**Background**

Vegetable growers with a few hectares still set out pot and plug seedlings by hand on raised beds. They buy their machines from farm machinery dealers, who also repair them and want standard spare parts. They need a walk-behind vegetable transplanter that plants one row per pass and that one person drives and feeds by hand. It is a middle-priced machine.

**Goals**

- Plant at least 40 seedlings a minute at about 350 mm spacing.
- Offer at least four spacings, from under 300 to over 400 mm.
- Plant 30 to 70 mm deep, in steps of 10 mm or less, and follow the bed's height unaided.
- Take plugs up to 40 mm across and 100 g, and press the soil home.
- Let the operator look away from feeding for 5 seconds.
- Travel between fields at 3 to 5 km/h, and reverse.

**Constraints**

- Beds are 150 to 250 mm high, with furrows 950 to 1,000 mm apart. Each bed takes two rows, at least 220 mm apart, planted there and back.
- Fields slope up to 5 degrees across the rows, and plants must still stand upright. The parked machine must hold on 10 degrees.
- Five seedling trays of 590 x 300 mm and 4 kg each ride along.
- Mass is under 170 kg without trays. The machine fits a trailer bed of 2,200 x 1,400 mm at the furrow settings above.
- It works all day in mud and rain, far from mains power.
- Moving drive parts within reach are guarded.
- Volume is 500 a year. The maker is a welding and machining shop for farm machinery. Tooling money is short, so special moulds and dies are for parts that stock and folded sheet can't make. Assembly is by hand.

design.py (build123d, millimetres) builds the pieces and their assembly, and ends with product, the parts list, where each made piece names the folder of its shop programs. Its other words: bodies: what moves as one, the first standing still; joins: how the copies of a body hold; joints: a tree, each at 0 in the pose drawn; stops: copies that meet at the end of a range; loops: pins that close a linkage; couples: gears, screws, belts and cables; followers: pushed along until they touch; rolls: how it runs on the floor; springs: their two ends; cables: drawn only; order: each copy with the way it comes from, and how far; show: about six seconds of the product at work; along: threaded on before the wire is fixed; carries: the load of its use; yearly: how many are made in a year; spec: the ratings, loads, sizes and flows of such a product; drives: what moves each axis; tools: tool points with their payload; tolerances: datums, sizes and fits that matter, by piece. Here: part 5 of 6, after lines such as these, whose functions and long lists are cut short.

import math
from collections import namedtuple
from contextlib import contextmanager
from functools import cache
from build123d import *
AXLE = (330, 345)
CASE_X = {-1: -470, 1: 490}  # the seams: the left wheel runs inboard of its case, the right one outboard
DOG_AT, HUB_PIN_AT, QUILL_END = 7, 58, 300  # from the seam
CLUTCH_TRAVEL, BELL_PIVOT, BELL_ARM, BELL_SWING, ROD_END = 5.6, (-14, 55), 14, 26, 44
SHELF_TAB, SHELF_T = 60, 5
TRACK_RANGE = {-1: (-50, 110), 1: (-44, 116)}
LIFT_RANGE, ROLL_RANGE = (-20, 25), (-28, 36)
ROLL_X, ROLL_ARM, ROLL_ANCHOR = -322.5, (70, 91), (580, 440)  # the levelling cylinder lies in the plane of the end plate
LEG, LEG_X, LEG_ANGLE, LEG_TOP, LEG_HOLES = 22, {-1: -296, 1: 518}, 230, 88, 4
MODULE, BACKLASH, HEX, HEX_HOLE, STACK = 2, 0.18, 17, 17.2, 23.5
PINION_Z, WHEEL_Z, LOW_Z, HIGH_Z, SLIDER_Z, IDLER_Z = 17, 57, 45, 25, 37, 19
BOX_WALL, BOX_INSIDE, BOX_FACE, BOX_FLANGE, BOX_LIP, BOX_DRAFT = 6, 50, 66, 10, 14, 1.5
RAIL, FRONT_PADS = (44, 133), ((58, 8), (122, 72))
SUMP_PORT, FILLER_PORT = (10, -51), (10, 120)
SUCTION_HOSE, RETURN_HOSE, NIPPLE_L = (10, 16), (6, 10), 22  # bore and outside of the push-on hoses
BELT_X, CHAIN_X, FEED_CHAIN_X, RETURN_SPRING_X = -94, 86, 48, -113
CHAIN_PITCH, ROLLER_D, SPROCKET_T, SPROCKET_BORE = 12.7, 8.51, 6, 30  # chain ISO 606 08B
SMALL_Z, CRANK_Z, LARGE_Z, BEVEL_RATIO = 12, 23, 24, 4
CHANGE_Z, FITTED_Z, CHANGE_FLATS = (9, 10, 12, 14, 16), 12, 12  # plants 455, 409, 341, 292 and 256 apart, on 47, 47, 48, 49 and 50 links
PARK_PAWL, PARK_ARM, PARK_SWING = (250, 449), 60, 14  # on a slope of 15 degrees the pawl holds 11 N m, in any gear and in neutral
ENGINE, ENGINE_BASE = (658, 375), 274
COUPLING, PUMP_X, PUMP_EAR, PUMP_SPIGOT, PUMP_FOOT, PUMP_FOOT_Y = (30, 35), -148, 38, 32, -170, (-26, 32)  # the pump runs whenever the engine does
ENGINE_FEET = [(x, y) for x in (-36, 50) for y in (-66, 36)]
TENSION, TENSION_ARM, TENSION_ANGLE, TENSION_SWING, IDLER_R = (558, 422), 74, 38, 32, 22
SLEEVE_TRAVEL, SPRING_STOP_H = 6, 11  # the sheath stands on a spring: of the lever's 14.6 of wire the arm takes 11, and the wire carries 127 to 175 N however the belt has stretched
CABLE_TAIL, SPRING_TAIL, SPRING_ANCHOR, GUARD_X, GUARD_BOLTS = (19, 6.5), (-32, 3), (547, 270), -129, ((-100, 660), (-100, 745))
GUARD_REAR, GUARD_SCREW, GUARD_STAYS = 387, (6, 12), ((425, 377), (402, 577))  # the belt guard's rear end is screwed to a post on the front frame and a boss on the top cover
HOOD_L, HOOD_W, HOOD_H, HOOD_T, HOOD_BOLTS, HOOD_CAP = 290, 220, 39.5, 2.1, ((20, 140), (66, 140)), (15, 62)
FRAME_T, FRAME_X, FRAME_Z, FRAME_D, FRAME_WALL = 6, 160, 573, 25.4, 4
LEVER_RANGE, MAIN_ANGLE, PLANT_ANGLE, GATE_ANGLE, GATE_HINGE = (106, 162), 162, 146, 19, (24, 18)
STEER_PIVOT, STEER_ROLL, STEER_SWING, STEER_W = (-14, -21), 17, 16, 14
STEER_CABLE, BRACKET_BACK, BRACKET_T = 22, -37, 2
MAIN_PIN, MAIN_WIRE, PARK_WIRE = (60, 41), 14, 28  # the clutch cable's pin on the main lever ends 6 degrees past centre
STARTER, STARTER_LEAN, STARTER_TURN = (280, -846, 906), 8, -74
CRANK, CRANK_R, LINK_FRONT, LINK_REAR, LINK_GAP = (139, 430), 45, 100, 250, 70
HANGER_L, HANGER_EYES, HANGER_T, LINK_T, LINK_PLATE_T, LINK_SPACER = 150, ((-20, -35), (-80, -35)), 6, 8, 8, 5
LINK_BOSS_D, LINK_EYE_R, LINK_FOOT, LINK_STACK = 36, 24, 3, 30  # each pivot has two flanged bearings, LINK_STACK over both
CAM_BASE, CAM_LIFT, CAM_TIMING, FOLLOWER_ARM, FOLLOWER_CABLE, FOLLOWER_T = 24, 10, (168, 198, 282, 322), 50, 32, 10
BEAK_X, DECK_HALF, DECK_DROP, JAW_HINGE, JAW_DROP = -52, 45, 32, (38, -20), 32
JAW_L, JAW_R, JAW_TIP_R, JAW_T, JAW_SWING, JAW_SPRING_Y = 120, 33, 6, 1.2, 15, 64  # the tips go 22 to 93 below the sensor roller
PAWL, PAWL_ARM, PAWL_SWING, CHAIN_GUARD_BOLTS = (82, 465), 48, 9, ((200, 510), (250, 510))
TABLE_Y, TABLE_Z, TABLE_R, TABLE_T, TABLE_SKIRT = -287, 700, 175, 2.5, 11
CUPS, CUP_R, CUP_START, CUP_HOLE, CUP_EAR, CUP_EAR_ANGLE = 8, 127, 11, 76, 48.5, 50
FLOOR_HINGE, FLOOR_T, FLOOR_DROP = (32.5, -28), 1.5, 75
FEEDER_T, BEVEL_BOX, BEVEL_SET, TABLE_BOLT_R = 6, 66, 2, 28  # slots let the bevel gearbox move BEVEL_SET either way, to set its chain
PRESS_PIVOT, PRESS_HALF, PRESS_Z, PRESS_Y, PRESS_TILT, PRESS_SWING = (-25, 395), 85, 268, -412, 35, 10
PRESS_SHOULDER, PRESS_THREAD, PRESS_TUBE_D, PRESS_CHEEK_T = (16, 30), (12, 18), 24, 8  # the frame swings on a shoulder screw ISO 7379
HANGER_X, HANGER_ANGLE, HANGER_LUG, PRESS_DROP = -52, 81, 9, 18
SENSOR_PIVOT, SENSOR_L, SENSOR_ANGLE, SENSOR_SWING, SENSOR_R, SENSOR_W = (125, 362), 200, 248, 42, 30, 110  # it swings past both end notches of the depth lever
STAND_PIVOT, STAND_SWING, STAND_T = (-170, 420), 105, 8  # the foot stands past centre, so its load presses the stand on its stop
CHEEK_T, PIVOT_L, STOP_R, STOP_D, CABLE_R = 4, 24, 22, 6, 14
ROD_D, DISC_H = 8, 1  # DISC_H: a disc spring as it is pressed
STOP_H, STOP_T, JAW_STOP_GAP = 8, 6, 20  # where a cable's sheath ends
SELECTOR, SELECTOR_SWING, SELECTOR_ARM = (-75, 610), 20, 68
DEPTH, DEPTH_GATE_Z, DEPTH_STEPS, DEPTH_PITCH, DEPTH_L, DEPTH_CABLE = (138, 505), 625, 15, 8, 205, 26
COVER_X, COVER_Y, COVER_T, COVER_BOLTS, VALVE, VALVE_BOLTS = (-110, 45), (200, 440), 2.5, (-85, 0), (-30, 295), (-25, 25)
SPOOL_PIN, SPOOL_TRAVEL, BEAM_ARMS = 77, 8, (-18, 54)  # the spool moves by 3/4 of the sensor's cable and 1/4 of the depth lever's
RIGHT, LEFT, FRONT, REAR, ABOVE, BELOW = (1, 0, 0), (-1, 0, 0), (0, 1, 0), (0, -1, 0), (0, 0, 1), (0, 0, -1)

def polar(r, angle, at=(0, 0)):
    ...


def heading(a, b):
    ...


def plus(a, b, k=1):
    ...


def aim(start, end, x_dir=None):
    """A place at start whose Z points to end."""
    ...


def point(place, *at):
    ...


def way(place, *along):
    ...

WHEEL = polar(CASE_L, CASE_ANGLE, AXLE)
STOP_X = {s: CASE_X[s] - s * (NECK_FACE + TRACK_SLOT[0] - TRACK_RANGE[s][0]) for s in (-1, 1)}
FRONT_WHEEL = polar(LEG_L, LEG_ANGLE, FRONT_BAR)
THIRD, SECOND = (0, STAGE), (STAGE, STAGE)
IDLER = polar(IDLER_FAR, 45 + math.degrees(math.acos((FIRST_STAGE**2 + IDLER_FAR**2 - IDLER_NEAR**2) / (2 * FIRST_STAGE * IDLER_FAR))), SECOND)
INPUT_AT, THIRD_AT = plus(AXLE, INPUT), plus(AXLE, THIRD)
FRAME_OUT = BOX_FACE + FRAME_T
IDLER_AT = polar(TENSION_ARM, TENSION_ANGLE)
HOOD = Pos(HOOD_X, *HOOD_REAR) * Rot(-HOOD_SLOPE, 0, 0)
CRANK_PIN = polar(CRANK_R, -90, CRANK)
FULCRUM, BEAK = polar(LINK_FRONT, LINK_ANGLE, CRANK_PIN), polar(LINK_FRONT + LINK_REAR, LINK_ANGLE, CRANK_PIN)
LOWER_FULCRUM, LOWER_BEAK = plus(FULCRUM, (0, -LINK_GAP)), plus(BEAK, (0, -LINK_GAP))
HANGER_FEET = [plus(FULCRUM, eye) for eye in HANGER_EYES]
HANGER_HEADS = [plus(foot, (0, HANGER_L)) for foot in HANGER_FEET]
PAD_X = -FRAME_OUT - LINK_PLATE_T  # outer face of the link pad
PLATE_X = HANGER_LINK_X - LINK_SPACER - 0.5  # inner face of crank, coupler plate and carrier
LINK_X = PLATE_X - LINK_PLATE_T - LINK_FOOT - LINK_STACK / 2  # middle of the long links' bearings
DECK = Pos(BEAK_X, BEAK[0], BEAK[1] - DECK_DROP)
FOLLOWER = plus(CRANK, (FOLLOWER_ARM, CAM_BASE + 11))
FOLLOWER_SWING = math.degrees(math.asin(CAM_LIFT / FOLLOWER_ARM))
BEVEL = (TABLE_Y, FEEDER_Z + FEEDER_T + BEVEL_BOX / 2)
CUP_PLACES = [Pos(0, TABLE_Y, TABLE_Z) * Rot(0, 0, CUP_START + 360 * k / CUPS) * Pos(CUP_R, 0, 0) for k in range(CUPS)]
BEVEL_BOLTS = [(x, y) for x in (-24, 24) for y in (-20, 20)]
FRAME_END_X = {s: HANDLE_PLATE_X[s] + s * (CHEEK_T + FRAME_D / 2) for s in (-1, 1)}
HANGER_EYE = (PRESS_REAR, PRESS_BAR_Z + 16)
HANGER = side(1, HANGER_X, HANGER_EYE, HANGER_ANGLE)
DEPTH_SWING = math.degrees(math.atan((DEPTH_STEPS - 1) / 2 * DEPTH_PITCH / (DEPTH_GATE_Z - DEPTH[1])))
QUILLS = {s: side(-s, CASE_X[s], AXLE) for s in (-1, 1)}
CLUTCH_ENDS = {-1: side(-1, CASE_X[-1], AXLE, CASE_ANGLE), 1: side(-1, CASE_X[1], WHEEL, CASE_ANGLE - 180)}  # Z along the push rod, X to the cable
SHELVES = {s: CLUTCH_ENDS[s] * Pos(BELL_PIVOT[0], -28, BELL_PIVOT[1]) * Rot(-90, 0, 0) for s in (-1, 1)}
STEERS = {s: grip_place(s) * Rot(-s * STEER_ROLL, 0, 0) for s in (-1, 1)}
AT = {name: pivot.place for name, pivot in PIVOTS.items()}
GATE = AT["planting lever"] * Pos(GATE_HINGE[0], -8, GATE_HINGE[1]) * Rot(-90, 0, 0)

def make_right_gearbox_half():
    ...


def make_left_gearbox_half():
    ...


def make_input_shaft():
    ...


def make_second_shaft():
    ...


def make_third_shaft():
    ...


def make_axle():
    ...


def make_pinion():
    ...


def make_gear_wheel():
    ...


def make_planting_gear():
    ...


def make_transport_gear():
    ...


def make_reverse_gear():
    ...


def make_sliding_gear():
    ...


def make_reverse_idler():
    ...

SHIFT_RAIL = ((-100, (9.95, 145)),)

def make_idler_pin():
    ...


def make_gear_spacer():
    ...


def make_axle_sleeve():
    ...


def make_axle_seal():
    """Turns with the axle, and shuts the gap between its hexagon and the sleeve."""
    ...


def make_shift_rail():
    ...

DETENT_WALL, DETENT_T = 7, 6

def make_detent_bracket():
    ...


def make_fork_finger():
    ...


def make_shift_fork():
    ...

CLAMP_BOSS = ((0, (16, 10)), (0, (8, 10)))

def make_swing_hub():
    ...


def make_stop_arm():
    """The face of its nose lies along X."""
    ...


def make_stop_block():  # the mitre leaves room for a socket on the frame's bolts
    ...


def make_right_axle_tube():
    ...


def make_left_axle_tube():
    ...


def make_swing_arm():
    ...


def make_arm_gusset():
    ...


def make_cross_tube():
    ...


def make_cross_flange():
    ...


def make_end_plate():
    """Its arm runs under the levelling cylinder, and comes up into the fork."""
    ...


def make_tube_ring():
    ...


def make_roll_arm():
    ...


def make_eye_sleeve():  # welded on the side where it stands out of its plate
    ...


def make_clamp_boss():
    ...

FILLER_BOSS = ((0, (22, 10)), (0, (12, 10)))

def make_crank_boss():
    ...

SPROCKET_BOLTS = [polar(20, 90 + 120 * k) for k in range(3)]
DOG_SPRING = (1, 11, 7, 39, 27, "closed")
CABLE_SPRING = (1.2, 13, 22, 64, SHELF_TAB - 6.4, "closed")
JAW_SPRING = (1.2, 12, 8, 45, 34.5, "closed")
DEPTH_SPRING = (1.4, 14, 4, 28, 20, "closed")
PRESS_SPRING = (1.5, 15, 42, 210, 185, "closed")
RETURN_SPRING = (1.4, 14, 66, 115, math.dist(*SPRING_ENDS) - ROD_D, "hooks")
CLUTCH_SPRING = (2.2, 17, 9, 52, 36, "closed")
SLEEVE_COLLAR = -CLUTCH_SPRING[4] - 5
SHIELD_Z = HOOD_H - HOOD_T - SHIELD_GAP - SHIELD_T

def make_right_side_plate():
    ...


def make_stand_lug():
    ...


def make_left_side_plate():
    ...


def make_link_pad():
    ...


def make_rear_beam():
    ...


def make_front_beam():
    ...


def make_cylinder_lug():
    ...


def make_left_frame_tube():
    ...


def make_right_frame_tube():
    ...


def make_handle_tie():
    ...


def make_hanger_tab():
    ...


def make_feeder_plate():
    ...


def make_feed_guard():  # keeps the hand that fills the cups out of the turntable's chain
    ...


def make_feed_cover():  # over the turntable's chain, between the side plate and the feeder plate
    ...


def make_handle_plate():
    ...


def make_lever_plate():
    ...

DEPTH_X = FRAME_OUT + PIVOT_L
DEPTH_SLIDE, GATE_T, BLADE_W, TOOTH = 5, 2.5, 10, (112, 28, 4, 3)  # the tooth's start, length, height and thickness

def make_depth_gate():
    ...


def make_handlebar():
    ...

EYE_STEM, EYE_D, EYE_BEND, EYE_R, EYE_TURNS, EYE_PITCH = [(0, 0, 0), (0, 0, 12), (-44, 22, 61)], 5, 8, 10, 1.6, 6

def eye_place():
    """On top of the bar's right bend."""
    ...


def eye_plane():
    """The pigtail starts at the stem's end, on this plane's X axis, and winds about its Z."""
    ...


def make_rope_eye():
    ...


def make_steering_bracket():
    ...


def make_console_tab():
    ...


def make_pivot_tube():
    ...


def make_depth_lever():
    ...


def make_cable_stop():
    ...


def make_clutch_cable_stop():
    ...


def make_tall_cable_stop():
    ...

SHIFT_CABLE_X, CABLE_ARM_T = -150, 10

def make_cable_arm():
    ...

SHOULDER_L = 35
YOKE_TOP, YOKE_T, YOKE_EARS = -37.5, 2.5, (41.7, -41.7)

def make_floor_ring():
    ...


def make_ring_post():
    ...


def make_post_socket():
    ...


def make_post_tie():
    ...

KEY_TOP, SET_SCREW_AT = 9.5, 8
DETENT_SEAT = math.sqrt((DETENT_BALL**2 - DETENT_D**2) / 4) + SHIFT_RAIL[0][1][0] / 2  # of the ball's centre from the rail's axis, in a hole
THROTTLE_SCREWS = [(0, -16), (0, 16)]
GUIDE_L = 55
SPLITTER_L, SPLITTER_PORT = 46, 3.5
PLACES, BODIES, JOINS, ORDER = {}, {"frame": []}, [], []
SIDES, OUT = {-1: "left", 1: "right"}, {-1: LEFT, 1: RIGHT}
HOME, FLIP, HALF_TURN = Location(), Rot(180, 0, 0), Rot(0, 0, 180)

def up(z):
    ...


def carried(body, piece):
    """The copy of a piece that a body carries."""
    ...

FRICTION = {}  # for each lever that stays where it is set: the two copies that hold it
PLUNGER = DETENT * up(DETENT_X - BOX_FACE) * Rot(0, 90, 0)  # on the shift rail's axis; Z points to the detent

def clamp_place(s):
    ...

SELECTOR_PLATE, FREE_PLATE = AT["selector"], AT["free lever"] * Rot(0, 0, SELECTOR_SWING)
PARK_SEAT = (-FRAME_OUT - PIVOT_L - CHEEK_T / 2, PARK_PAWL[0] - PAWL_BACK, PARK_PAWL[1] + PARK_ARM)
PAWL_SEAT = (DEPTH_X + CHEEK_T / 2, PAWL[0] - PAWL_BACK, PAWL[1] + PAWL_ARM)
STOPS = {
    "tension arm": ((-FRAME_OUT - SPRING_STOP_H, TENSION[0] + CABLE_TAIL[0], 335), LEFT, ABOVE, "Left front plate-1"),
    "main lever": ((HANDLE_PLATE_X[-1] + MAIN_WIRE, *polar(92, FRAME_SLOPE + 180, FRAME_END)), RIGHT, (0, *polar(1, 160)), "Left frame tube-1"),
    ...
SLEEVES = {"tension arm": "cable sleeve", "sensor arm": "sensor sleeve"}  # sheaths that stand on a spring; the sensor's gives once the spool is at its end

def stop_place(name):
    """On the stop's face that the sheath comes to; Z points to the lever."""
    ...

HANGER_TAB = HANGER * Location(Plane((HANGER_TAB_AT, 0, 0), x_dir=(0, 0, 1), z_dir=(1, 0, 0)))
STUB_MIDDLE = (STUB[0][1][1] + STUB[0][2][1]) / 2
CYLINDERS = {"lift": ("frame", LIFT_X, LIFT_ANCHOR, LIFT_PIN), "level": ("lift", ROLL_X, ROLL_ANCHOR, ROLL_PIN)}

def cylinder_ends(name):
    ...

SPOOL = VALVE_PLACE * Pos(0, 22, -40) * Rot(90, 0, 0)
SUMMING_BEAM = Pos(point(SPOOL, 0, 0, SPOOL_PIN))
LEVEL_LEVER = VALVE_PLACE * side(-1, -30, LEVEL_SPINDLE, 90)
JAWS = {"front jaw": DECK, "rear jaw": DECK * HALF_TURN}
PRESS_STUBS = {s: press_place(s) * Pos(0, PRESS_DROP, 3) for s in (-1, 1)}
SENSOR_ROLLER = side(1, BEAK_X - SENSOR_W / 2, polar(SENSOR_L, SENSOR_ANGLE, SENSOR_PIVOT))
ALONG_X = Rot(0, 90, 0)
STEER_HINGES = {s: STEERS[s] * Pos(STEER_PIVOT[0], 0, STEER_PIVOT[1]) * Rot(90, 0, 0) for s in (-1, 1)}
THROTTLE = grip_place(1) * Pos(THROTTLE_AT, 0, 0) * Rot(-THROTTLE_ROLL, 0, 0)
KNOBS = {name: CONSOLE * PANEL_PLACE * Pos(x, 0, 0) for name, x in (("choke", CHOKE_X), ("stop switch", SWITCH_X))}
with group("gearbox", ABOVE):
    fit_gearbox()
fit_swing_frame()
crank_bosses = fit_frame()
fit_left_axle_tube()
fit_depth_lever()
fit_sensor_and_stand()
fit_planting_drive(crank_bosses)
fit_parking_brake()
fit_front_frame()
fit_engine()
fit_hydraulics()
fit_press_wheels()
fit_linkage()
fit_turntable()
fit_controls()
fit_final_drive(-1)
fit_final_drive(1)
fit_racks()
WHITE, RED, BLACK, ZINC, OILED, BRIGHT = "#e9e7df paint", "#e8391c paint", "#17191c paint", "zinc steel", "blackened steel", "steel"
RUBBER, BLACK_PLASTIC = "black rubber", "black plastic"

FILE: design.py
MILD, STRONG, SHEET, C45, GEAR_STEEL, FREE_CUTTING = "mild steel S235", "structural steel S355", "steel DC01", "steel C45", "case-hardening steel 16MnCr5", "free-cutting steel 11SMnPb30"
MADE = [
    ("ductile iron", "#55585c paint", "Left gearbox half, Right gearbox half"),  # the swing frame's bronze bushes run on their spigots
    (GEAR_STEEL, OILED, "Pinion, Gear wheel, Planting gear, Transport gear, Reverse gear, Sliding gear, Reverse idler, Idler pin, Dog hub"),
    (C45, OILED, "Input shaft, Second shaft, Third shaft, Axle, Axle sleeve, Crank shaft, Push rod, Small sprocket, Crank sprocket, Large sprocket, Cam, Parking wheel, Parking pawl"),
    (C45, OILED, ", ".join(f"Change sprocket {teeth}" for teeth in CHANGE_Z)),
    ("alloy steel 42CrMo4", OILED, "Plain shaft, Clutch shaft, Link washer"),
    ("wear steel 450 HB", OILED, "Shift fork, Fork finger"),
    (MILD, OILED, "Small hub, Large hub, Gear spacer"),
    (STRONG, OILED, "Shift rail, Crank, Quill socket, Quill tube"),
    (STRONG, BLACK, "Swing hub, Right axle tube, Left axle tube, Swing arm, Cross tube, Cross flange, End plate, Tube ring, Roll arm, Sliding tube, Case flange, Selector rod, Free lever rod, Stub axle, Anchor pin, Eye sleeve, Arm gusset"),
    (MILD, BLACK, "Clamp boss, Clamp handle, Right front plate, Left front plate, Engine bed, Front tube, Front slider, Leg socket, Front leg, Press frame, Hanger lug, Stub plate, Scraper tab, Scraper blade, Sensor arm, Roller collar, Spring stop, Pump bracket, Guard post"),
    (SHEET, RED, "Inner shell, Outer shell"),
    (MILD, RED, "Bearing boss, Case neck, Filler boss"),
    (STRONG, RED, "Clutch shelf"),
    (MILD, WHITE, "Right side plate, Left side plate, Link pad, Rear beam, Front beam, Handle tie, Hanger tab, Feeder plate, Handle plate, Lever plate, Console tab, Rope eye, Cable stop, Clutch cable stop, Tall cable stop, "
                  "Crank boss, Floor ring, Ring post, Wheel hub, Rack hoop, Tray wire, Top wire, Stay wire, Lower hoop, Lower wire, Marker wire, Rack rail, Rail tie, Post socket, Post tie, Rack post, Post plug"),
    (STRONG, WHITE, "Left frame tube, Right frame tube, Handlebar, Cylinder lug, Depth gate, Steering bracket, Cable arm, Stand, Stand cheek, Stand lug"),
    (SHEET, WHITE, "Rim half, Top cover, Belt guard, Chain guard, Feed guard, Feed cover, Turntable, Centre plate"),
    (MILD, ZINC, "Pivot tube, Pawl, Follower arm, Main link, Lower link, Hanger link, Coupler plate, Carrier plate, Hanger rod, Rod collar, Table hub, Follower tube, Link boss, Detent bracket"),
    (STRONG, ZINC, "Tension arm, Tail pin, Cable pin, Lever cheek, Main cheek, Main rod, Planting rod, Gate yoke, Lever foot, Selector arm, Depth lever, Depth tooth, Bell crank, Beak deck, Jaw yoke, Summing beam, Sprocket washer"),
    (FREE_CUTTING, ZINC, "Link spacer, Link sleeve, Bearing spacer, Spring seat, Pivot post, Cable sleeve, Seal cover"),
    (SHEET, ZINC, "Jaw, Cup floor, Heat shield"),
    ("rubber NBR", RUBBER, "Axle seal"),
    ("aluminium 6061-T6", "#4a4c50 paint", "Steering lever"),
    ("spring steel", BRIGHT, "Dog spring, Cable spring, Jaw spring, Depth spring, Press spring, Return spring, Clutch spring"),
    ("ASA", "#8e9aa6 plastic", "Console"),
    ("ABS", "#e8391c plastic", "Hood"),
    ("PP", "#d9cfb4 plastic", "Cup, Funnel"),
    ("PP", "#e6e8ea plastic", "Cup sleeve"),
    ("PP", BLACK_PLASTIC, "Press wheel"),
    (STRONG, BLACK, "Stop arm, Press cheek, Press tube"),
    (MILD, WHITE, "Stop block, Guard boss, Sensor spring stop"),
]
PITCH = {5: 0.8, 6: 1, 8: 1.25, 10: 1.5, 12: 1.75}


def thread(d, start, end, male=False):
    return {"male": male, "d": d, "pitch": PITCH[d], "from": list(start), "to": list(end)}


def tapped(d, places, z0, z1, place=HOME):
    return [thread(d, point(place, *p, z0), point(place, *p, z1)) for p in places]


def bought(name, finish, grams, material="steel", **more):
    return {"bought": name, "finish": finish, "material": material, "grams": grams, **more}


PETROL_ENGINE = "petrol engine, four-stroke, 98 cm3, 1.8 kW, 1800 rpm output, with tank, recoil starter and magneto"
PUMP, BEVEL_UNIT = "hydraulic gear pump 1.2 cm3, 100 bar", "right-angle gearbox 4:1, size 65"
SPOOL_VALVE = "hydraulic monoblock valve, 10 l/min, two sprung 3/3 spools, one with a tongue and one with a hand lever, relief at 70 bar"
DETENT_UNIT, LINK_BEARING = "ball plunger M8 with hexagon head, ball 5, 30 N", "flanged ball bearing F6001 2RS, 12 x 28 x 8"
CRANK_BEARING, ROLLER_BEARING = "ball bearing 6204 2RS, 20 x 47 x 14", "ball bearing 608 2RS, 8 x 22 x 7"
BACK_STOP = "one-way ball bearing CSK20 2RS, 20 x 47 x 14, with sprags for 50 N m"
LIFT_UNIT, ROLL_UNIT, IDLER_UNIT = "single-acting hydraulic cylinder 40/20, stroke 80", "single-acting hydraulic cylinder 32/16, stroke 76, with fork ends", "belt idler 44 x 16 with ball bearing 2RS"
THROTTLE_UNIT, CHOKE_UNIT, SWITCH_UNIT = "throttle lever for a 22.2 bar, with friction washer", "choke pull with friction detent", "rotary engine stop switch with detent, 1 pole"
FRONT_UNIT = "semi-pneumatic wheel 290 x 56, bore 12"
BOUGHT = {
    "Engine": bought(PETROL_ENGINE, "#55585c paint", 11200, "aluminium", threads=tapped(8, ENGINE_FEET, 0, 13) + tapped(6, HOOD_BOLTS, SHIELD_Z, SHIELD_Z - 16, Pos(0, -ENGINE[0], -ENGINE_BASE) * HOOD)),
    "Engine shaft": bought(PETROL_ENGINE, BRIGHT, 145),
    "Fuel tank": bought(PETROL_ENGINE, WHITE, 700),
    "Fuel cap": bought(PETROL_ENGINE, BLACK_PLASTIC, 30, "PA6"),
    "Starter grip": bought("recoil starter grip", BLACK_PLASTIC, 25, "PA6"),
    "Engine pulley": bought("V-belt pulley A 60, bore 15 with keyway", BRIGHT, 330, "cast iron"),
    "Input pulley": bought("V-belt pulley A 128, solid web, bore 15", "aluminium", 680, "aluminium"),
    "Belt": bought("cogged V-belt AX 29", RUBBER, 85, "rubber"),
    "Idler sleeve": bought(IDLER_UNIT, ZINC, 25),
    "Idler wheel": bought(IDLER_UNIT, ZINC, 120),

    "Coupling": bought("jaw coupling 30 x 35, bores 15 and 12 with keyways", "aluminium", 50, "aluminium", threads=[thread(5, (COUPLING[0] / 2, 0, SET_SCREW_AT), (KEY_TOP + 0.3, 0, SET_SCREW_AT))]),
    "Detent": bought(DETENT_UNIT, "blackened steel", 12, threads=[thread(8, (0, 0, 0), (0, 0, -DETENT_T), True)]),
    "Detent ball": bought(DETENT_UNIT, BRIGHT, 0.5),
    "Chain slipper": bought("round chain slipper 18 x 22 on a steel sleeve, bore 8", BLACK_PLASTIC, 12, "PA6"),
    "Hood spacer": bought("insulating spacer 14 x 6.4 x 10.5", "#6a4a2c plastic", 2, "phenolic laminate"),
    "Shoulder screw": bought("shoulder screw ISO 7379 10 x 35, M8", "blackened steel", 36, threads=[thread(8, (0, 0, -SHOULDER_L), (0, 0, -SHOULDER_L - 13), True)]),
    "Guard screw": bought("flange screw DIN 6921 M6 x 12 with a thread lock patch", ZINC, 7, threads=[thread(GUARD_SCREW[0], (0, 0, 0), (0, 0, -GUARD_SCREW[1]), True)]),
    "Press pivot screw": bought("shoulder screw ISO 7379 16 x 30, M12", "blackened steel", 100, threads=[thread(PRESS_THREAD[0], (0, 0, -PRESS_SHOULDER[1]), (0, 0, -PRESS_SHOULDER[1] - PRESS_THREAD[1]), True)]),
    "Circlip": bought("circlip DIN 471 20 x 1.2", "blackened steel", 1.3, "spring steel"),
    "Bearing F6001 outer": bought(LINK_BEARING, BRIGHT, 13),
    "Bearing F6001 inner": bought(LINK_BEARING, BRIGHT, 11),
    "Bearing 6204 outer": bought(CRANK_BEARING, BRIGHT, 62),
    "Bearing 6204 inner": bought(CRANK_BEARING, BRIGHT, 44),
    "Bearing CSK20 outer": bought(BACK_STOP, BRIGHT, 66),
    "Bearing CSK20 inner": bought(BACK_STOP, BRIGHT, 44),
    "Bearing 608 outer": bought(ROLLER_BEARING, BRIGHT, 7),
    "Bearing 608 inner": bought(ROLLER_BEARING, BRIGHT, 5),
    "Pump": bought(PUMP, "aluminium", 650, "aluminium"),
    "Pump shaft": bought(PUMP, BRIGHT, 54),
    "Hose nipple": bought("barbed nipple M12 for push-on hose 6", ZINC, 22, threads=[thread(12, (0, 0, 0), (0, 0, -12), True)]),
    "Suction strainer": bought("screw-in suction strainer M12, 150 micron gauze, barbed for push-on hose 10", ZINC, 25, threads=[thread(12, (0, 0, 0), (0, 0, -12), True)]),
    "Drain plug": bought("screw plug M12 with sealing ring", ZINC, 22, threads=[thread(12, (0, 0, 0), (0, 0, -12), True)]),
    "Breather plug": bought("breather plug M12 with sealing ring", ZINC, 20, threads=[thread(12, (0, 0, 0), (0, 0, -12), True)]),
    "Cable adjuster": bought("control cable adjuster M8 with lock nut", ZINC, 4, threads=[thread(8, (0, 0, 0), (0, 0, -5), True)]),
    "Cable guide": bought("end fitting of a push-pull cable 33C, stroke 50, M8 with lock nut", ZINC, 22, threads=[thread(8, (0, 0, 0), (0, 0, -5), True)]),
    "Cable splitter": bought("control cable splitter, two into one, M8 with lock nut", ZINC, 22, threads=[thread(8, (0, 0, 0), (0, 0, -5), True)]),
    "Disc spring": bought("disc spring DIN 2093 A 16, 16 x 8.2 x 0.9, free height 1.25", "blackened steel", 1.1, "spring steel"),
    "Large disc spring": bought("disc spring DIN 2093 A 25, 25 x 12.2 x 1.5, free height 2.05", "blackened steel", 4.4, "spring steel"),
    "Pin 3x20": bought("grooved pin ISO 8740 3 x 20", ZINC, 1.1),
    "Oil seal 10x16": bought("rod seal 10 x 16 x 4", RUBBER, 1, "rubber NBR"),
    "Valve": bought(SPOOL_VALVE, "aluminium", 800, "aluminium", threads=tapped(6, [(0, y) for y in VALVE_BOLTS], 0, -14)),
    "Valve spool": bought(SPOOL_VALVE, BRIGHT, 50),
    "Level lever": bought(SPOOL_VALVE, BLACK, 65),
    "Lift cylinder": bought(LIFT_UNIT, BLACK, 1650),
    "Lift piston rod": bought(LIFT_UNIT, "chrome", 420),
    "Level cylinder": bought(ROLL_UNIT, BLACK, 1050),
    "Level piston rod": bought(ROLL_UNIT, "chrome", 300),
    "Planting clutch": bought("wrap spring one-turn clutch with anti-overrun spring, 56 N m, bore 20; the anti-overrun spring slips at 4 N m", BRIGHT, 400, threads=tapped(5, SPROCKET_BOLTS, CHAIN_X + SPROCKET_T / 2, 101)),
    "Bevel gearbox": bought(BEVEL_UNIT, "aluminium", 900, "aluminium", threads=tapped(6, BEVEL_BOLTS, -BEVEL_BOX / 2, 10 - BEVEL_BOX / 2)),
    "Bevel input": bought(BEVEL_UNIT, BRIGHT, 85),
    "Bevel output": bought(BEVEL_UNIT, BRIGHT, 250),
    "Wheel chain": bought("roller chain ISO 606 08B-1, 72 links", "blackened steel", 640),
    "Planting chain": bought("roller chain ISO 606 08B-1, 48 links", "blackened steel", 425),
    "Feed chain": bought("roller chain ISO 606 08B-1, 92 links", "blackened steel", 820),
    "Rear tyre": bought("lug tyre 4.00-7 with tube", RUBBER, 3400, "rubber"),
    "Front wheel": bought(FRONT_UNIT, WHITE, 850),
    "Front tyre": bought(FRONT_UNIT, RUBBER, 1350, "rubber"),
    "Sensor roller": bought("plastic conveyor roller 60 x 120, bore 10", BLACK_PLASTIC, 110, "PP"),
    "Wide washer": bought("washer ISO 7093 M6", ZINC, 2.8),
    "Shim": bought("shim ring DIN 988 15 x 21 x 1", BRIGHT, 1.3),
    "Idler bush": bought("bronze bush 10 x 12 x 12", "bronze", 3.5, "phosphor bronze"),
    "Bush": bought("bronze bush 50 x 55 x 30", "bronze", 105, "phosphor bronze"),
    "Ring bush": bought("bronze bush 60 x 65 x 6", "bronze", 26, "phosphor bronze"),
    "Jaw bush": bought("sintered bronze bush 6 x 8 x 6", "bronze", 1, "phosphor bronze"),
    "Oil seal 15x26": bought("shaft seal 15 x 26 x 6", RUBBER, 5, "rubber NBR"),
    "Oil seal 25x35": bought("shaft seal 25 x 35 x 7", RUBBER, 8, "rubber NBR"),
    "Oil seal 30x47": bought("shaft seal 30 x 47 x 7", RUBBER, 15, "rubber NBR"),
    "Rod seal": bought("shaft seal G 12 x 19 x 3", RUBBER, 1.3, "rubber NBR"),
    "End cap": bought("sealing cap 47 x 4", RUBBER, 14, "rubber NBR"),
    "Handle grip": bought("handlebar grip 22.2 x 126", RUBBER, 55, "rubber"),
    "Main grip": bought("lever grip, bore 8", "#e88a4a plastic", 12, "rubber"),
    "Planting grip": bought("lever grip, bore 8", "#12b862 plastic", 12, "rubber"),
    "Free lever grip": bought("ribbed lever grip, bore 8", BLACK_PLASTIC, 14, "rubber"),
    "Selector knob": bought("gear lever knob, bore 10", BLACK_PLASTIC, 45, "rubber"),
    "Depth knob": bought("lever knob for flat bar 10 x 4", BLACK_PLASTIC, 22, "rubber"),
    "Throttle": bought(THROTTLE_UNIT, BLACK_PLASTIC, 35, "PA6", threads=tapped(5, THROTTLE_SCREWS, 0.5, 9)),
    "Throttle lever": bought(THROTTLE_UNIT, BLACK_PLASTIC, 10, "PA6"),
    "Throttle strap": bought("clamp strap for a 22.2 bar", BLACK_PLASTIC, 6, "PA6"),
    "Choke": bought(CHOKE_UNIT, BLACK_PLASTIC, 12, "PA6", threads=[thread(10, (0, 0, 0), (0, 0, -16), True)]),
    "Choke knob": bought(CHOKE_UNIT, BLACK_PLASTIC, 4, "PA6"),
    "Stop switch": bought(SWITCH_UNIT, BLACK_PLASTIC, 14, "PA6", threads=[thread(10, (0, 0, 0), (0, 0, -16), True)]),
    "Stop switch knob": bought(SWITCH_UNIT, BLACK_PLASTIC, 5, "PA6"),
}
STANDARDS = {"Bolt": "ISO4017", "Cap screw": "ISO4762", "Pan screw": "ISO7045", "Lock nut": "ISO7040", "Nut": "ISO4032", "Thin nut": "ISO4035", "Washer": "ISO7089", "Set screw": "ISO4026", "E-clip": "DIN6799"}
PIECES = {name: {"folder": name.lower().replace(" ", "_"), "material": material, "finish": finish} for material, finish, names in MADE for name in names.split(", ")}
PIECES |= BOUGHT | {"Tapping screw": {"bought": "TAPPING 4.2x13"}}
PIECES |= {name: {"bought": f"BEARING {name.split()[1]}"} for name in PLACES if name.endswith((" outer", " inner")) and name not in BOUGHT}
PIECES |= {name: {"bought": name.replace(kind, standard)} for name in PLACES for kind, standard in STANDARDS.items() if name.rpartition(" ")[0] == kind}
PIECES |= {f"Pin {d}x{length}": bought(f"hardened dowel pin ISO 8734 {d} x {length}", BRIGHT, round(0.0062 * d * d * length, 1))
           for d, lengths in ((5, (24, 32)), (6, (8, 14, 20, 24, 36)), (10, (16,))) for length in lengths}
PIECES |= {f"Clevis pin {d}x{grip}": bought(f"hardened clevis pin {d} with groove, grip {grip}", ZINC, round(0.0062 * d * d * (grip + 9))) for d, grip in ((6, 90), (12, 30), (12, 34))}
PIECES["Sensor spring stop"]["folder"] = PIECES["Spring stop"]["folder"]
PIECES["Clamp handle"]["threads"] = [thread(8, (0, 0, 0), (0, 0, 20), True)]
PIECES["Clamp boss"]["threads"] = tapped(8, [(0, 0)], 0, CLAMP_BOSS[0][1][1])
PIECES["Filler boss"]["threads"] = tapped(12, [(0, 0)], FILLER_BOSS[0][1][1], 0)
for s, name in SIDES.items():
    PIECES[f"{name.capitalize()} gearbox half"]["threads"] = tapped(12, (SUMP_PORT, FILLER_PORT), s * BOX_FACE, s * BOX_INSIDE)


# ---------------------------------------------------------------- joints; each moves the body of its own name
def joint(kind, name, on, at, axis, span=None, **more):
    return {"name": name, "type": kind, "on": on, "moves": name, "at": [round(v, 3) for v in at], "axis": [round(v, 5) for v in axis], **({"range": [round(v, 2) for v in span]} if span else {}), **more}


def across(name, on, x, at, span=None, **more):
    """A hinge about x."""
    return joint("hinge", name, on, (x, *at), RIGHT, span, **more)


def about(kind, name, on, place, span=None, **more):
    """A joint on the place's Z."""
    return joint(kind, name, on, point(place, 0, 0, 0), way(place, 0, 0, 1), span, **more)


def lever(name, span, **more):
    held = {"holds_by": FRICTION[name]} if name in FRICTION else {}
    return joint("hinge", name, "frame", point(AT[name], 0, 0, CHEEK_T / 2 if name == "main lever" else PIVOT_L / 2), RIGHT, span, **held, **more)


def stroke(name, span):
    base, _ = cylinder_ends(name)
    lengths = [math.dist(base[1:], polar(math.hypot(*CYLINDERS[name][3]), heading((0, 0), CYLINDERS[name][3]) + a, AXLE)) for a in (0, *span)]
    return [length - lengths[0] for length in lengths[1:]]


HEAD_X, FOOT_X = PAD_X - LINK_FOOT - LINK_STACK / 2, PLATE_X + LINK_FOOT + LINK_STACK / 2
PLANTING = {"gate": -GATE_ANGLE, "planting lever": LEVER_RANGE[0] - PLANT_ANGLE}
RUNNING = {"main lever": LEVER_RANGE[0] - MAIN_ANGLE}
BEAM_SWING, SENSOR_PULL = 9, 2 * CABLE_R * math.sin(math.radians(SENSOR_SWING / 2))
# The front legs and sliders are set by a bolt in one of 4 and 5 holes, slanted or upright, and stand as parts of the frame
# The detent holds the shift rail in its five places. The main lever stays at run past centre, and at off and park by friction
JOINTS = [
    across("axle", "frame", 0, AXLE, after=PLANTING | RUNNING),
    across("third shaft", "frame", 0, THIRD_AT),
    across("second shaft", "frame", 0, plus(AXLE, SECOND)),
    across("input shaft", "frame", 0, INPUT_AT),
    across("reverse idler", "frame", -42, plus(AXLE, IDLER)),
    across("engine shaft", "frame", -40, ENGINE),
    joint("slide", "shift rail", "frame", (0, *plus(AXLE, RAIL)), RIGHT, (-STACK, STACK)),
    across("sliding gear", "shift rail", 0, INPUT_AT),
    about("slide", "detent ball", "frame", PLUNGER * up(DETENT_SEAT), (0, 1.2)),
    lever("tension arm", (-TENSION_SWING, 0)),
    across("idler wheel", "tension arm", BELT_X, plus(TENSION, IDLER_AT)),
    *(about("slide", body, "frame", stop_place(name) * up(STOP_T / 2), (0, SLEEVE_TRAVEL), holds_by="load") for name, body in SLEEVES.items()),
    across("parking pawl", "frame", PARK_SEAT[0], PARK_PAWL, (0, PARK_SWING)),
    across("lift", "frame", BOX_FACE + 15, AXLE, LIFT_RANGE),
    across("level", "lift", -BOX_FACE - 15, AXLE, ROLL_RANGE),
    across("crank", "frame", 0, CRANK),
    across("main link", "crank", LINK_X, CRANK_PIN),
    across("coupler", "main link", LINK_X, FULCRUM),
    across("carrier", "main link", LINK_X, BEAK),
    across("lower link", "coupler", LINK_X, LOWER_FULCRUM),
    across("front hanger", "frame", HEAD_X, HANGER_HEADS[0]),
    across("rear hanger", "frame", HEAD_X, HANGER_HEADS[1]),
    lever("cam follower", (-FOLLOWER_SWING - 0.5, 0)),
    across("cam roller", "cam follower", FOLLOWER_T + LINK_SPACER + 3.7 - BOX_FACE, plus(FOLLOWER, (-FOLLOWER_ARM, 0))),
    joint("hinge", "front jaw", "carrier", point(DECK, 0, *JAW_HINGE), RIGHT, (0, JAW_SWING)),
    joint("hinge", "rear jaw", "carrier", point(JAWS["rear jaw"], 0, *JAW_HINGE), RIGHT, (-JAW_SWING, 0)),
    lever("pawl", (-0.4 * PAWL_SWING, PAWL_SWING)),
    across("feed shaft", "frame", 28, BEVEL),
    joint("hinge", "table", "frame", (0, TABLE_Y, BEVEL[1] + 28), ABOVE),
    *(about("hinge", f"floor {k}", "table", place * Pos(0, *FLOOR_HINGE) * ALONG_X, (0, FLOOR_DROP)) for k, place in enumerate(CUP_PLACES, 1)),
    lever("press arm", (-PRESS_SWING, 0)),
    across("hanger rod", "press arm", HANGER_X + HANGER_LUG + 2, HANGER_EYE),
    lever("sensor arm", (-SENSOR_SWING, 0), holds_by="load"),
    about("hinge", "sensor roller", "sensor arm", SENSOR_ROLLER * up(SENSOR_W / 2)),
    about("slide", "valve spool", "frame", SPOOL * up(30), (0, SPOOL_TRAVEL)),
    about("hinge", "summing beam", "valve spool", SUMMING_BEAM * up(CHEEK_T / 2), (-BEAM_SWING, BEAM_SWING)),
    about("hinge", "level lever", "frame", LEVEL_LEVER * up(-8), (-20, 20), holds_by=["Level lever-1", "Valve-1"]),
    about("hinge", "stand", "frame", AT["stand"] * up(STAND_T / 2), (-STAND_SWING, 0), holds_by=FRICTION["stand"]),
    lever("main lever", (LEVER_RANGE[0] - MAIN_ANGLE, LEVER_RANGE[1] - MAIN_ANGLE)),
    lever("planting lever", (LEVER_RANGE[0] - PLANT_ANGLE, LEVER_RANGE[1] - PLANT_ANGLE), after={"gate": -GATE_ANGLE}),
    about("hinge", "gate", "planting lever", GATE * up(CHEEK_T / 2), (-GATE_ANGLE, 0), holds_by=["Lever foot-1", "Gate yoke-1"]),
    lever("selector", (-SELECTOR_SWING, SELECTOR_SWING)),
    lever("free lever", (0, 2 * SELECTOR_SWING)),
    {**joint("turn-slide", "depth lever", "frame", point(AT["depth lever"], 0, 0, PIVOT_L / 2), RIGHT, holds_by=["Depth tooth-1", "Depth gate-1"]),
     "range": {"slide": [0, DEPTH_SLIDE], "turn": [-round(DEPTH_SWING, 2), round(DEPTH_SWING, 2)]}, "after": {"depth lever.slide": DEPTH_SLIDE}},
    about("hinge", "throttle", "frame", THROTTLE * up(21), (0, 70), holds_by=["Throttle lever-1", "Throttle-1"]),
    joint("ball", "starter grip", "frame", STARTER, ABOVE, slack=True),
    about("slide", "choke", "frame", KNOBS["choke"], (0, 8), holds_by=["Choke knob-1", "Choke-1"]),
    about("hinge", "stop switch", "frame", KNOBS["stop switch"], (0, 60), holds_by=["Stop switch knob-1", "Stop switch-1"]),
]
STOP_PLATES = {"main lever": "Handle plate-1", "selector": "Lever plate-1", "free lever": "Lever plate-2", "stand": "Stand lug-1", "press arm": "Right side plate-1", "sensor arm": "Left side plate-1"}
LOOPS = [
    {"between": ["coupler", "front hanger"], "at": [FOOT_X, *HANGER_FEET[0]], "axis": RIGHT},
    {"between": ["coupler", "rear hanger"], "at": [FOOT_X, *HANGER_FEET[1]], "axis": RIGHT},
    {"between": ["carrier", "lower link"], "at": [LINK_X, *LOWER_BEAK], "axis": RIGHT},
    {"between": ["hanger rod", "frame"], "type": "slot", "along": way(HANGER, 1, 0, 0), "at": point(HANGER_TAB, 0, 0, CHEEK_T / 2), "axis": RIGHT},
]
for name, span in (("lift", LIFT_RANGE), ("level", ROLL_RANGE)):
    base, eye = cylinder_ends(name)
    JOINTS += [joint("hinge", f"{name} barrel", CYLINDERS[name][0], base, RIGHT), about("slide", f"{name} rod", f"{name} barrel", aim(base, eye) * up(130), stroke(name, span))]
    LOOPS.append({"between": [name, f"{name} rod"], "at": eye, "axis": RIGHT})
for k, (s, name) in enumerate(SIDES.items(), 1):
    tube, clutch = "lift" if s > 0 else "level", CLUTCH_ENDS[s] * FLIP
    JOINTS += [
        joint("slide", f"{name} track", tube, (STOP_X[s], *AXLE), OUT[s], TRACK_RANGE[s], after={f"{name} clamp": 90}, holds_by=[f"Clamp handle-{k}", f"Sliding tube-{k}"]),
        about("screw", f"{name} clamp", tube, clamp_place(s) * up(8), (0, 90), pitch=PITCH[8]),
        joint("slide", f"{name} quill", "axle", (*point(QUILLS[s], 0, 0, QUILL_END - 14),), OUT[s], TRACK_RANGE[s]),
        across(f"{name} wheel", f"{name} track", CASE_X[s], WHEEL),
        about("slide", f"{name} dog", "left quill" if s < 0 else "right wheel", clutch, (0, CLUTCH_TRAVEL)),
        about("hinge", f"{name} sprocket", "left quill" if s < 0 else "right wheel", clutch, after={f"{name} steering lever": STEER_SWING}, holds_by=[carried(f"{name} dog", "Pin 6x36"), carried(f"{name} sprocket", "Dog hub")]),
        about("hinge", f"{name} bell crank", f"{name} track", SHELVES[s] * up(PIVOT_L + CHEEK_T / 2), (0, BELL_SWING)),
        about("hinge", f"{name} steering lever", "frame", STEER_HINGES[s], (0, STEER_SWING), holds_by="hand"),
        across(f"{name} front wheel", "frame", LEG_X[s] + s * (LEG / 2 + STUB_MIDDLE), FRONT_WHEEL),
        about("hinge", f"{name} press wheel", "press arm", PRESS_STUBS[s] * up(STUB_MIDDLE)),
    ]
    LOOPS.append({"between": [f"{name} track", f"{name} quill"], "at": point(QUILLS[s], 0, 0, 27), "axis": RIGHT})


def geared(follows, drive, ratio, *between):
    return {"follows": follows, "drive": drive, "ratio": ratio, "between": between}


def belted(follows, drive, belt, *between):
    return {"follows": follows, "drive": drive, "between": between, "belt": belt}


def cabled(follows, drive, ratio):
    return {"follows": follows, "drive": drive, "ratio": ratio, "cable": True}


# The ratios are those of planting gear with all clutches in; the selector also gives transport (37:25), reverse and two neutrals
# The crank follows its chain only forward, and only while the pawl is lifted; the free lever's cable lifts the pawl too
# A cable's ratio is the mean over its travel, and the main lever's is far from even
COUPLES = [
    geared("third shaft", "axle", -WHEEL_Z / PINION_Z, carried("third shaft", "Pinion"), carried("axle", "Gear wheel")),
    geared("second shaft", "third shaft", -WHEEL_Z / PINION_Z, carried("second shaft", "Pinion"), carried("third shaft", "Gear wheel")),
    geared("sliding gear", "second shaft", -LOW_Z / PINION_Z, "Sliding gear-1", "Planting gear-1"),
    geared("input shaft", "sliding gear", 1, "Input shaft-1", "Sliding gear-1"),
    geared("reverse idler", "second shaft", -SLIDER_Z / IDLER_Z, "Reverse idler-1", "Reverse gear-1"),
    belted("engine shaft", "input shaft", "Belt-1", "Engine pulley-1", "Input pulley-1"),
    belted("left wheel", "axle", "Wheel chain-1", carried("left wheel", "Large sprocket"), carried("left sprocket", "Small sprocket")),
    belted("right wheel", "axle", "Wheel chain-2", carried("right sprocket", "Large sprocket"), carried("right quill", "Small sprocket")),
    belted("crank", "third shaft", "Planting chain-1", "Crank sprocket-1", f"Change sprocket {FITTED_Z}-1"),
    belted("feed shaft", "crank", "Feed chain-1", carried("feed shaft", "Large sprocket"), carried("crank", "Small sprocket")),
    {**geared("table", "feed shaft", 1 / BEVEL_RATIO, "Bevel output-1", "Bevel input-1"), "unit": True},
    cabled("shift rail", "selector", STACK / SELECTOR_SWING),
    cabled("tension arm", "main lever", TENSION_SWING / (LEVER_RANGE[1] - LEVER_RANGE[0])),
    cabled("parking pawl", "main lever", PARK_SWING / RUNNING["main lever"]),
    cabled("pawl", "planting lever", PAWL_SWING / PLANTING["planting lever"]),
    *(cabled(jaw, "cam follower", s * JAW_SWING / (FOLLOWER_SWING + 0.5)) for jaw, s in zip(JAWS, (-1, 1))),
    cabled("valve spool", "sensor arm", -0.75 * SENSOR_PULL / SENSOR_SWING),
    cabled("summing beam", "depth lever.turn", -BEAM_SWING / DEPTH_SWING),
    *(cabled(f"{name} bell crank", f"{name} steering lever", BELL_SWING / STEER_SWING) for name in SIDES.values()),
]
FOLLOWERS = [
    {"joint": "cam follower", "between": [BODIES["cam roller"][0], "Cam-1"], "toward": 1},
    {"joint": "detent ball", "between": ["Detent ball-1", "Shift rail-1"], "toward": -1},
    *({"joint": f"floor {k}", "between": [f"Cup floor-{k}", "Floor ring-1"], "toward": 1} for k in range(1, CUPS + 1)),
    *({"joint": f"{name} dog", "between": [f"Push rod-{k}", f"Bell crank-{k}"], "toward": -1} for k, name in enumerate(SIDES.values(), 1)),
]


def sprung(copy, start, end, length):
    piece, _, k = copy.rpartition("-")
    place = PLACES[piece][int(k) - 1]
    return {"copy": copy, "from": [start, point(place, 0, 0, 0)], "to": [end, point(place, 0, 0, length)]}


SPRINGS = [
    sprung("Return spring-1", "tension arm", "frame", RETURN_SPRING[4]),
    *(sprung(carried(body, "Clutch spring"), body, "frame", CLUTCH_SPRING[4]) for body in SLEEVES.values()),
    sprung("Press spring-1", "hanger rod", "frame", PRESS_SPRING[4]),
    sprung("Cable spring-1", "pawl", "frame", CABLE_SPRING[4]),
    sprung("Cable spring-2", "parking pawl", "frame", CABLE_SPRING[4]),
    sprung("Depth spring-1", "depth lever", "frame", DEPTH_SPRING[4]),
    *(sprung(f"Jaw spring-{k}", body, "carrier", JAW_SPRING[4]) for k, body in enumerate(JAWS, 1)),
    *(sprung(f"Cable spring-{k}", f"{name} bell crank", f"{name} track", CABLE_SPRING[4]) for k, name in enumerate(SIDES.values(), 3)),
    sprung("Dog spring-1", "left dog", "left quill", DOG_SPRING[4]),
    sprung("Dog spring-2", "right dog", "right wheel", DOG_SPRING[4]),
]


# ---------------------------------------------------------------- cables and hoses where they pass under the console and the turntable
def cable(d, finish, *stretches):
    """Each stretch is a body and the points that it carries."""
    points = [(body, Vector(p)) for body, *spots in stretches for p in spots]
    runs = [(b - a).normalized() for (_, a), (_, b) in zip(points, points[1:])]
    ways = [(a + b).normalized() for a, b in zip([runs[0], *runs], [*runs, runs[-1]])]
    return {"d": d, "finish": finish, "through": [[body, [round(v, 1) for v in p], [round(v, 3) for v in w]] for (body, p), w in zip(points, ways)]}


def leaving(name):
    """Through a cable stop, away from its lever."""
    hole, _, toward, _ = STOPS[name]
    return [plus(hole, toward, k) for k in (8, 0, -14)]


def in_sleeve(name):
    """Through a sprung sleeve, toward its lever."""
    return [point(stop_place(name), 0, 0, z) for z in (SLEEVE_COLLAR - 12, SLEEVE_COLLAR, 0, STOP_T + 6)]


def lane(s, k):
    """Down from the handlebar and forward, along the inner side of a frame tube; k counts the cables that lie side by side."""
    inset, z = 22 + 7 * (k // 2), 7 * (k % 2) - 4
    rear, front = FRAME_END_X[s] - s * inset, s * (FRAME_X - inset)
    return [(rear, -650, 738 + z), (rear, -575, 664 + z), (rear - 14 * (s < 0), -505, 610 + z), (front + 14 * (s < 0), -385, FRAME_Z + z), (front, -300, FRAME_Z + z), (front, -30, FRAME_Z + z)]


def steering(s):
    """The two ends of a steering cable."""
    name, shelf = SIDES[s], lambda x: point(SHELVES[s], x, -BELL_ARM, PIVOT_L + CHEEK_T / 2)
    bar = lambda x: point(STEERS[s], x, 0, STEER_PIVOT[1] - STEER_CABLE)
    start = [(f"{name} steering lever", bar(STEER_PIVOT[0] - 10)), ("frame", bar(-36), bar(-48))]
    return start, [(f"{name} track", shelf(SHELF_TAB + 16), shelf(SHELF_TAB), shelf(30)), (f"{name} bell crank", shelf(6.5))]


def jaw_cable(jaw, rising, *way_there):
    """With the beak at the top, its slack stands in an arch ahead of the turntable."""
    seat = lambda z: point(JAWS[jaw], 0, JAW_SPRING_Y, z)
    return cable(2, "steel", ("cam follower", point(AT["cam follower"], -7, FOLLOWER_CABLE, 7)), ("frame", *leaving(jaw), *rising), ("carrier", *way_there, seat(12), seat(0)), (jaw, seat(YOKE_TOP)))


def cheek_hole(name, s):
    return point(AT[name], 0, CABLE_R * s, CHEEK_T + 3)


def under_knob(name, x=0):
    return [point(KNOBS[name], x, y, z) for y, z in ((0, -16), (12, -24), (42, -34))]


def at_splitter(s):
    return [point(stop_place("pawl"), s * SPLITTER_PORT, 0, z - SPLITTER_L) for z in (-16, 0, 6)]


EYE = point(eye_place() * Location(eye_plane()), 0, 0, EYE_PITCH * EYE_TURNS / 2)
# The selector works a push-pull cable with a rigid rod at each end; the steering cables have a 2.5 wire; the main lever pulls the idler in and the parking pawl out.
# Oil: sump, strainer, pump, valve and back to the gearbox, with one hose to each cylinder; the machine's weight returns both.
# Supply: the engine's own magneto is the only rail (about 200 V primary pulses, under 2 A); there is no battery, and no electric motor, brake or encoder.
# The stop switch shorts the magneto's primary to the crankcase through the yellow and the green lead, which stops every drive.
CABLES = [
    cable(5, RUBBER, *steering(-1)[0], ("frame", (-128, -790, 842), (-100, -742, 850), (-55, -712, 845), (-5, -680, 815), *lane(-1, 1)[1:], (-170, 20, 510)),
          ("left track", (-212, 225, 478), (-228, 260, 460), (-255, 258, 436), (-285, 195, 412), (-330, 160, 396), (-450, 170, 376), (-515, 205, 345), (-541, 245, 312)), *steering(-1)[1]),
    cable(5, RUBBER, *steering(1)[0], ("frame", (300, -795, 822), (240, -738, 790), (205, -680, 735), (190, -560, 625), (186, -400, 556), (200, -100, 545), (280, 170, 470)),
          ("right track", (390, 215, 400), (420, 190, 300)), *steering(1)[1]),
    cable(5, RUBBER, ("frame", point(THROTTLE, -24, 9, 16), point(THROTTLE, -40, 9, 16), (314, -765, 868), (255, -712, 846), (190, -690, 812), *lane(1, 1), (138, 130, 572), (162, 200, 540), (168, 330, 525), (130, 470, 512), (92, 529, 478))),
    cable(4, RUBBER, ("frame", *under_knob("choke"), (90, -705, 810), (120, -680, 772), *lane(1, 2), (131, 130, 568), (168, 200, 532), (174, 330, 516), (134, 470, 503), (92, 529, 468))),
    *(cable(2.5, colour, ("frame", *under_knob("stop switch", x), (135, -700, 815), (190 + x, -640, 765), (200 + x, -555, 712), (186 + x, -470, 640), (176 + x, -300, 606), (181 + x, -60, 588), (188 + x, 200, 555), (175 + x, 430, 450), (100, 566, 375 + 2 * x)))
      for colour, x in (("yellow plastic", -2), ("green plastic", 2))),
    cable(3, "#e4dfcf plastic", ("starter grip", STARTER), ("frame", plus(STARTER, (1, 3, 11)), EYE, plus(EYE, (-2, 30, -6)), (240, -450, 782), (206, -11, 598), (188, 215, 520), (136, 594, 390))),
    cable(5, RUBBER, ("main lever", point(AT["main lever"], *polar(ROD_D / 2, 168, polar(*MAIN_PIN)), MAIN_WIRE)),
          ("frame", *leaving("main lever"), (12, -618, 724), *lane(-1, 0)[1:], (-136, 125, 566), (-132, 210, 520), (-124, 320, 432), (-112, 400, 378), (-96, 470, 318), (-86, 510, 262), (-83, 548, 240), (-83, 573, 254)),
          ("cable sleeve", *in_sleeve("tension arm")),
          ("tension arm", (-FRAME_OUT - CHEEK_T - 2.5, *plus(TENSION, CABLE_TAIL)))),

    cable(4, RUBBER, ("main lever", point(AT["main lever"], *polar(ROD_D / 2, 168, polar(*MAIN_PIN)), PARK_WIRE)),
          ("frame", *(plus(p, RIGHT, PARK_WIRE - MAIN_WIRE) for p in leaving("main lever")), (24, -618, 724), *lane(-1, 2)[1:], (-124, 70, 572), (-108, 112, 560), (-100, 138, 524), *leaving("parking pawl")[::-1]), ("parking pawl", PARK_SEAT)),
    cable(4, RUBBER, ("planting lever", cheek_hole("planting lever", -1)), ("frame", *leaving("planting lever"), (168, -690, 778), *lane(1, 0)[:-1], (128, -160, 560), (104, -90, 522), *at_splitter(1), *leaving("pawl")[::-1]), ("pawl", PAWL_SEAT)),
    cable(4, RUBBER, ("free lever", cheek_hole("free lever", -1)), ("frame", *leaving("free lever"), point(FREE_PLATE, -70, -17, 7), point(FREE_PLATE, -98, 10, 9), (90, -470, 625), (100, -410, 572), (104, -340, 562), (108, -170, 545), (100, -90, 513), *at_splitter(-1))),
    cable(4, RUBBER, ("planting lever", cheek_hole("planting lever", 1)), ("frame", *leaving("raise"), (166, -688, 803), *lane(1, 3)[:-1], (128, -60, 576), (96, 16, 574), (45, 70, 570), (-12, 130, 562), (-29, 172, 552), *leaving("valve spool")[::-1]), ("valve spool", point(SPOOL, 0, 2, SPOOL_PIN + 7))),
    cable(5, RUBBER, ("selector", point(AT["selector"], -SELECTOR_ARM, 7, PIVOT_L + 1.5)), ("frame", *leaving("selector"), *(plus(STOPS["selector"][0], FRONT, GUIDE_L + k) for k in (0, 12)), (-232, 215, 528), (-282, 290, 498), (-268, 356, 480), *((x, *plus(AXLE, RAIL)) for x in (SHIFT_CABLE_X - GUIDE_L - 12, SHIFT_CABLE_X - GUIDE_L, SHIFT_CABLE_X - 8, SHIFT_CABLE_X + 14))),
          ("shift rail", (SHIFT_RAIL[0][0], *plus(AXLE, RAIL)))),
    jaw_cable("front jaw", [(-56, 60, 510), (-52, 35, 526)], (-50, -25, 625), (-50, -70, 628), (-52, -100, 585)),
    jaw_cable("rear jaw", [(-52, 55, 490), (-38, 20, 510)], (-22, -28, 622), (-8, -72, 626), (8, -112, 572), (12, -173, 553), (-15, -232, 558), (-46, -238, 545)),
    cable(4, RUBBER, ("sensor arm", cheek_hole("sensor arm", 1)), ("sensor sleeve", *in_sleeve("sensor arm")[::-1]),
          ("frame", (-48, 227, 462), (-28, 218, 492), (-24, 186, 508), (-38, 170, 532), *leaving("sensor input")[::-1]), ("summing beam", point(SUMMING_BEAM, BEAM_ARMS[0], -6, CHEEK_T / 2))),
    cable(4, RUBBER, ("depth lever", (DEPTH_X + CHEEK_T / 2, DEPTH[0] + 12, DEPTH[1] + DEPTH_CABLE)), ("frame", *leaving("depth lever"), (96, 240, 538), (76, 275, 544), (44, 268, 532), (32, 225, 510), (26, 176, 512), (24, 168, 538), *leaving("depth input")[::-1]),
          ("summing beam", point(SUMMING_BEAM, BEAM_ARMS[1], -6, CHEEK_T / 2))),
    cable(SUCTION_HOSE[1], RUBBER, ("frame", *((-BOX_FACE - NIPPLE_L - k, *plus(AXLE, SUMP_PORT)) for k in (0, 12)), (-127, 347, 294), (-148, 366, 294), (-157, 393, 294), (-172, 540, 294), (-176, 590, 294),
                                    (-176, 618, 298), (-176, 641, 311), (-176, 654, 331), (-176, ENGINE[0], ENGINE[1] - 27))),
    cable(8, RUBBER, ("frame", (-176, ENGINE[0], ENGINE[1] + 27), (-176, 652, 436), (-176, 570, 486), (-160, 430, 540), (-147, 388, 552), (-115, 368, 557), (-62, 364, 561), (-45, VALVE[1] + 40, 562))),
    cable(RETURN_HOSE[1], RUBBER, ("frame", (0, 302, 545), (30, 302, 545), (92, 303, 545), (120, 305, 542), (142, 313, 526), (149, 324, 502), (139, 334, 478), (118, 339, 467), (100, 340, 465), (88, 340, 465))),
    cable(8, RUBBER, ("frame", (0, 290, 560), (43, 299, 561), (69, 336, 584), (97, 382, 576), (130, 376, 536)), ("lift barrel", (130, 312, 523), (130, 277, 527))),
    cable(8, RUBBER, ("frame", (-60, 312, 555), (-85, 314, 555), (-150, 322, 560), (-186, 370, 562), (-192, 450, 545), (-207, 505, 518)), ("level barrel", (-275, 530, 506), (-314, 526, 488), (ROLL_X, 520, 453))),
]

if __name__ == "__main__":
    assembly = Compound(children=[
        PLACES["Left gearbox half"][0] * make_left_gearbox_half(),  # Left gearbox half-1
        PLACES["Reverse idler"][0] * make_reverse_idler(),  # Reverse idler-1
        PLACES["Idler pin"][0] * make_idler_pin(),  # Idler pin-1
        *[place * piece for piece in [make_axle_sleeve()] for place in PLACES["Axle sleeve"]],  # Axle sleeve
        PLACES["Third shaft"][0] * make_third_shaft(),  # Third shaft-1
        PLACES["Second shaft"][0] * make_second_shaft(),  # Second shaft-1
        PLACES["Input shaft"][0] * make_input_shaft(),  # Input shaft-1
        PLACES["Axle"][0] * make_axle(),  # Axle-1
        *[place * piece for piece in [make_gear_spacer()] for place in PLACES["Gear spacer"]],  # Gear spacer
        PLACES["Reverse gear"][0] * make_reverse_gear(),  # Reverse gear-1
        PLACES["Planting gear"][0] * make_planting_gear(),  # Planting gear-1
        *[place * piece for piece in [make_pinion()] for place in PLACES["Pinion"]],  # Pinion
        *[place * piece for piece in [make_gear_wheel()] for place in PLACES["Gear wheel"]],  # Gear wheel
        PLACES["Shift rail"][0] * make_shift_rail(),  # Shift rail-1
        PLACES["Shift fork"][0] * make_shift_fork(),  # Shift fork-1
        PLACES["Fork finger"][0] * make_fork_finger(),  # Fork finger-1
        PLACES["Sliding gear"][0] * make_sliding_gear(),  # Sliding gear-1
        PLACES["Transport gear"][0] * make_transport_gear(),  # Transport gear-1
        PLACES["Right gearbox half"][0] * make_right_gearbox_half(),  # Right gearbox half-1
        *[place * piece for piece in [make_axle_seal()] for place in PLACES["Axle seal"]],  # Axle seal
        PLACES["Detent bracket"][0] * make_detent_bracket(),  # Detent bracket-1
        *[place * piece for piece in [make_swing_hub()] for place in PLACES["Swing hub"]],  # Swing hub
        PLACES["Right axle tube"][0] * make_right_axle_tube(),  # Right axle tube-1
        *[place * piece for piece in [make_swing_arm()] for place in PLACES["Swing arm"]],  # Swing arm
        PLACES["Cross tube"][0] * make_cross_tube(),  # Cross tube-1
        PLACES["Cross flange"][0] * make_cross_flange(),  # Cross flange-1
        PLACES["Arm gusset"][0] * make_arm_gusset(),  # Arm gusset-1
        *[place * piece for piece in [make_clamp_boss()] for place in PLACES["Clamp boss"]],  # Clamp boss
        PLACES["Left axle tube"][0] * make_left_axle_tube(),  # Left axle tube-1
        PLACES["Stop arm"][0] * make_stop_arm(),  # Stop arm-1
        PLACES["Roll arm"][0] * make_roll_arm(),  # Roll arm-1
        *[place * piece for piece in [make_eye_sleeve()] for place in PLACES["Eye sleeve"]],  # Eye sleeve
        PLACES["Tube ring"][0] * make_tube_ring(),  # Tube ring-1
        PLACES["End plate"][0] * make_end_plate(),  # End plate-1
        PLACES["Rear beam"][0] * make_rear_beam(),  # Rear beam-1
        PLACES["Left side plate"][0] * make_left_side_plate(),  # Left side plate-1
        PLACES["Right side plate"][0] * make_right_side_plate(),  # Right side plate-1
        PLACES["Front beam"][0] * make_front_beam(),  # Front beam-1
        PLACES["Stand lug"][0] * make_stand_lug(),  # Stand lug-1
        PLACES["Stop block"][0] * make_stop_block(),  # Stop block-1
        PLACES["Link pad"][0] * make_link_pad(),  # Link pad-1
        *[place * piece for piece in [make_crank_boss()] for place in PLACES["Crank boss"]],  # Crank boss
        *[place * piece for piece in [make_cylinder_lug()] for place in PLACES["Cylinder lug"]],  # Cylinder lug
        PLACES["Left frame tube"][0] * make_left_frame_tube(),  # Left frame tube-1
        PLACES["Right frame tube"][0] * make_right_frame_tube(),  # Right frame tube-1
        PLACES["Depth gate"][0] * make_depth_gate(),  # Depth gate-1
        *[place * piece for piece in [make_post_socket()] for place in PLACES["Post socket"]],  # Post socket
        PLACES["Post tie"][0] * make_post_tie(),  # Post tie-1
        *[place * piece for piece in [make_lever_plate()] for place in PLACES["Lever plate"]],  # Lever plate
        PLACES["Feeder plate"][0] * make_feeder_plate(),  # Feeder plate-1
        PLACES["Feed guard"][0] * make_feed_guard(),  # Feed guard-1
        PLACES["Feed cover"][0] * make_feed_cover(),  # Feed cover-1
        *[place * piece for piece in [make_ring_post()] for place in PLACES["Ring post"]],  # Ring post
        PLACES["Floor ring"][0] * make_floor_ring(),  # Floor ring-1
        PLACES["Handle tie"][0] * make_handle_tie(),  # Handle tie-1
        PLACES["Hanger tab"][0] * make_hanger_tab(),  # Hanger tab-1
        *[place * piece for piece in [make_handle_plate()] for place in PLACES["Handle plate"]],  # Handle plate
        PLACES["Handlebar"][0] * make_handlebar(),  # Handlebar-1
        *[place * piece for piece in [make_console_tab()] for place in PLACES["Console tab"]],  # Console tab
        *[place * piece for piece in [make_steering_bracket()] for place in PLACES["Steering bracket"]],  # Steering bracket
        PLACES["Rope eye"][0] * make_rope_eye(),  # Rope eye-1
        PLACES["Cable arm"][0] * make_cable_arm(),  # Cable arm-1
        PLACES["Clutch cable stop"][0] * make_clutch_cable_stop(),  # Clutch cable stop-1
        *[place * piece for piece in [make_cable_stop()] for place in PLACES["Cable stop"]],  # Cable stop
        *[place * piece for piece in [make_tall_cable_stop()] for place in PLACES["Tall cable stop"]],  # Tall cable stop
        *[place * piece for piece in [make_pivot_tube()] for place in PLACES["Pivot tube"]],  # Pivot tube
        PLACES["Depth lever"][0] * make_depth_lever(),  # Depth lever-1
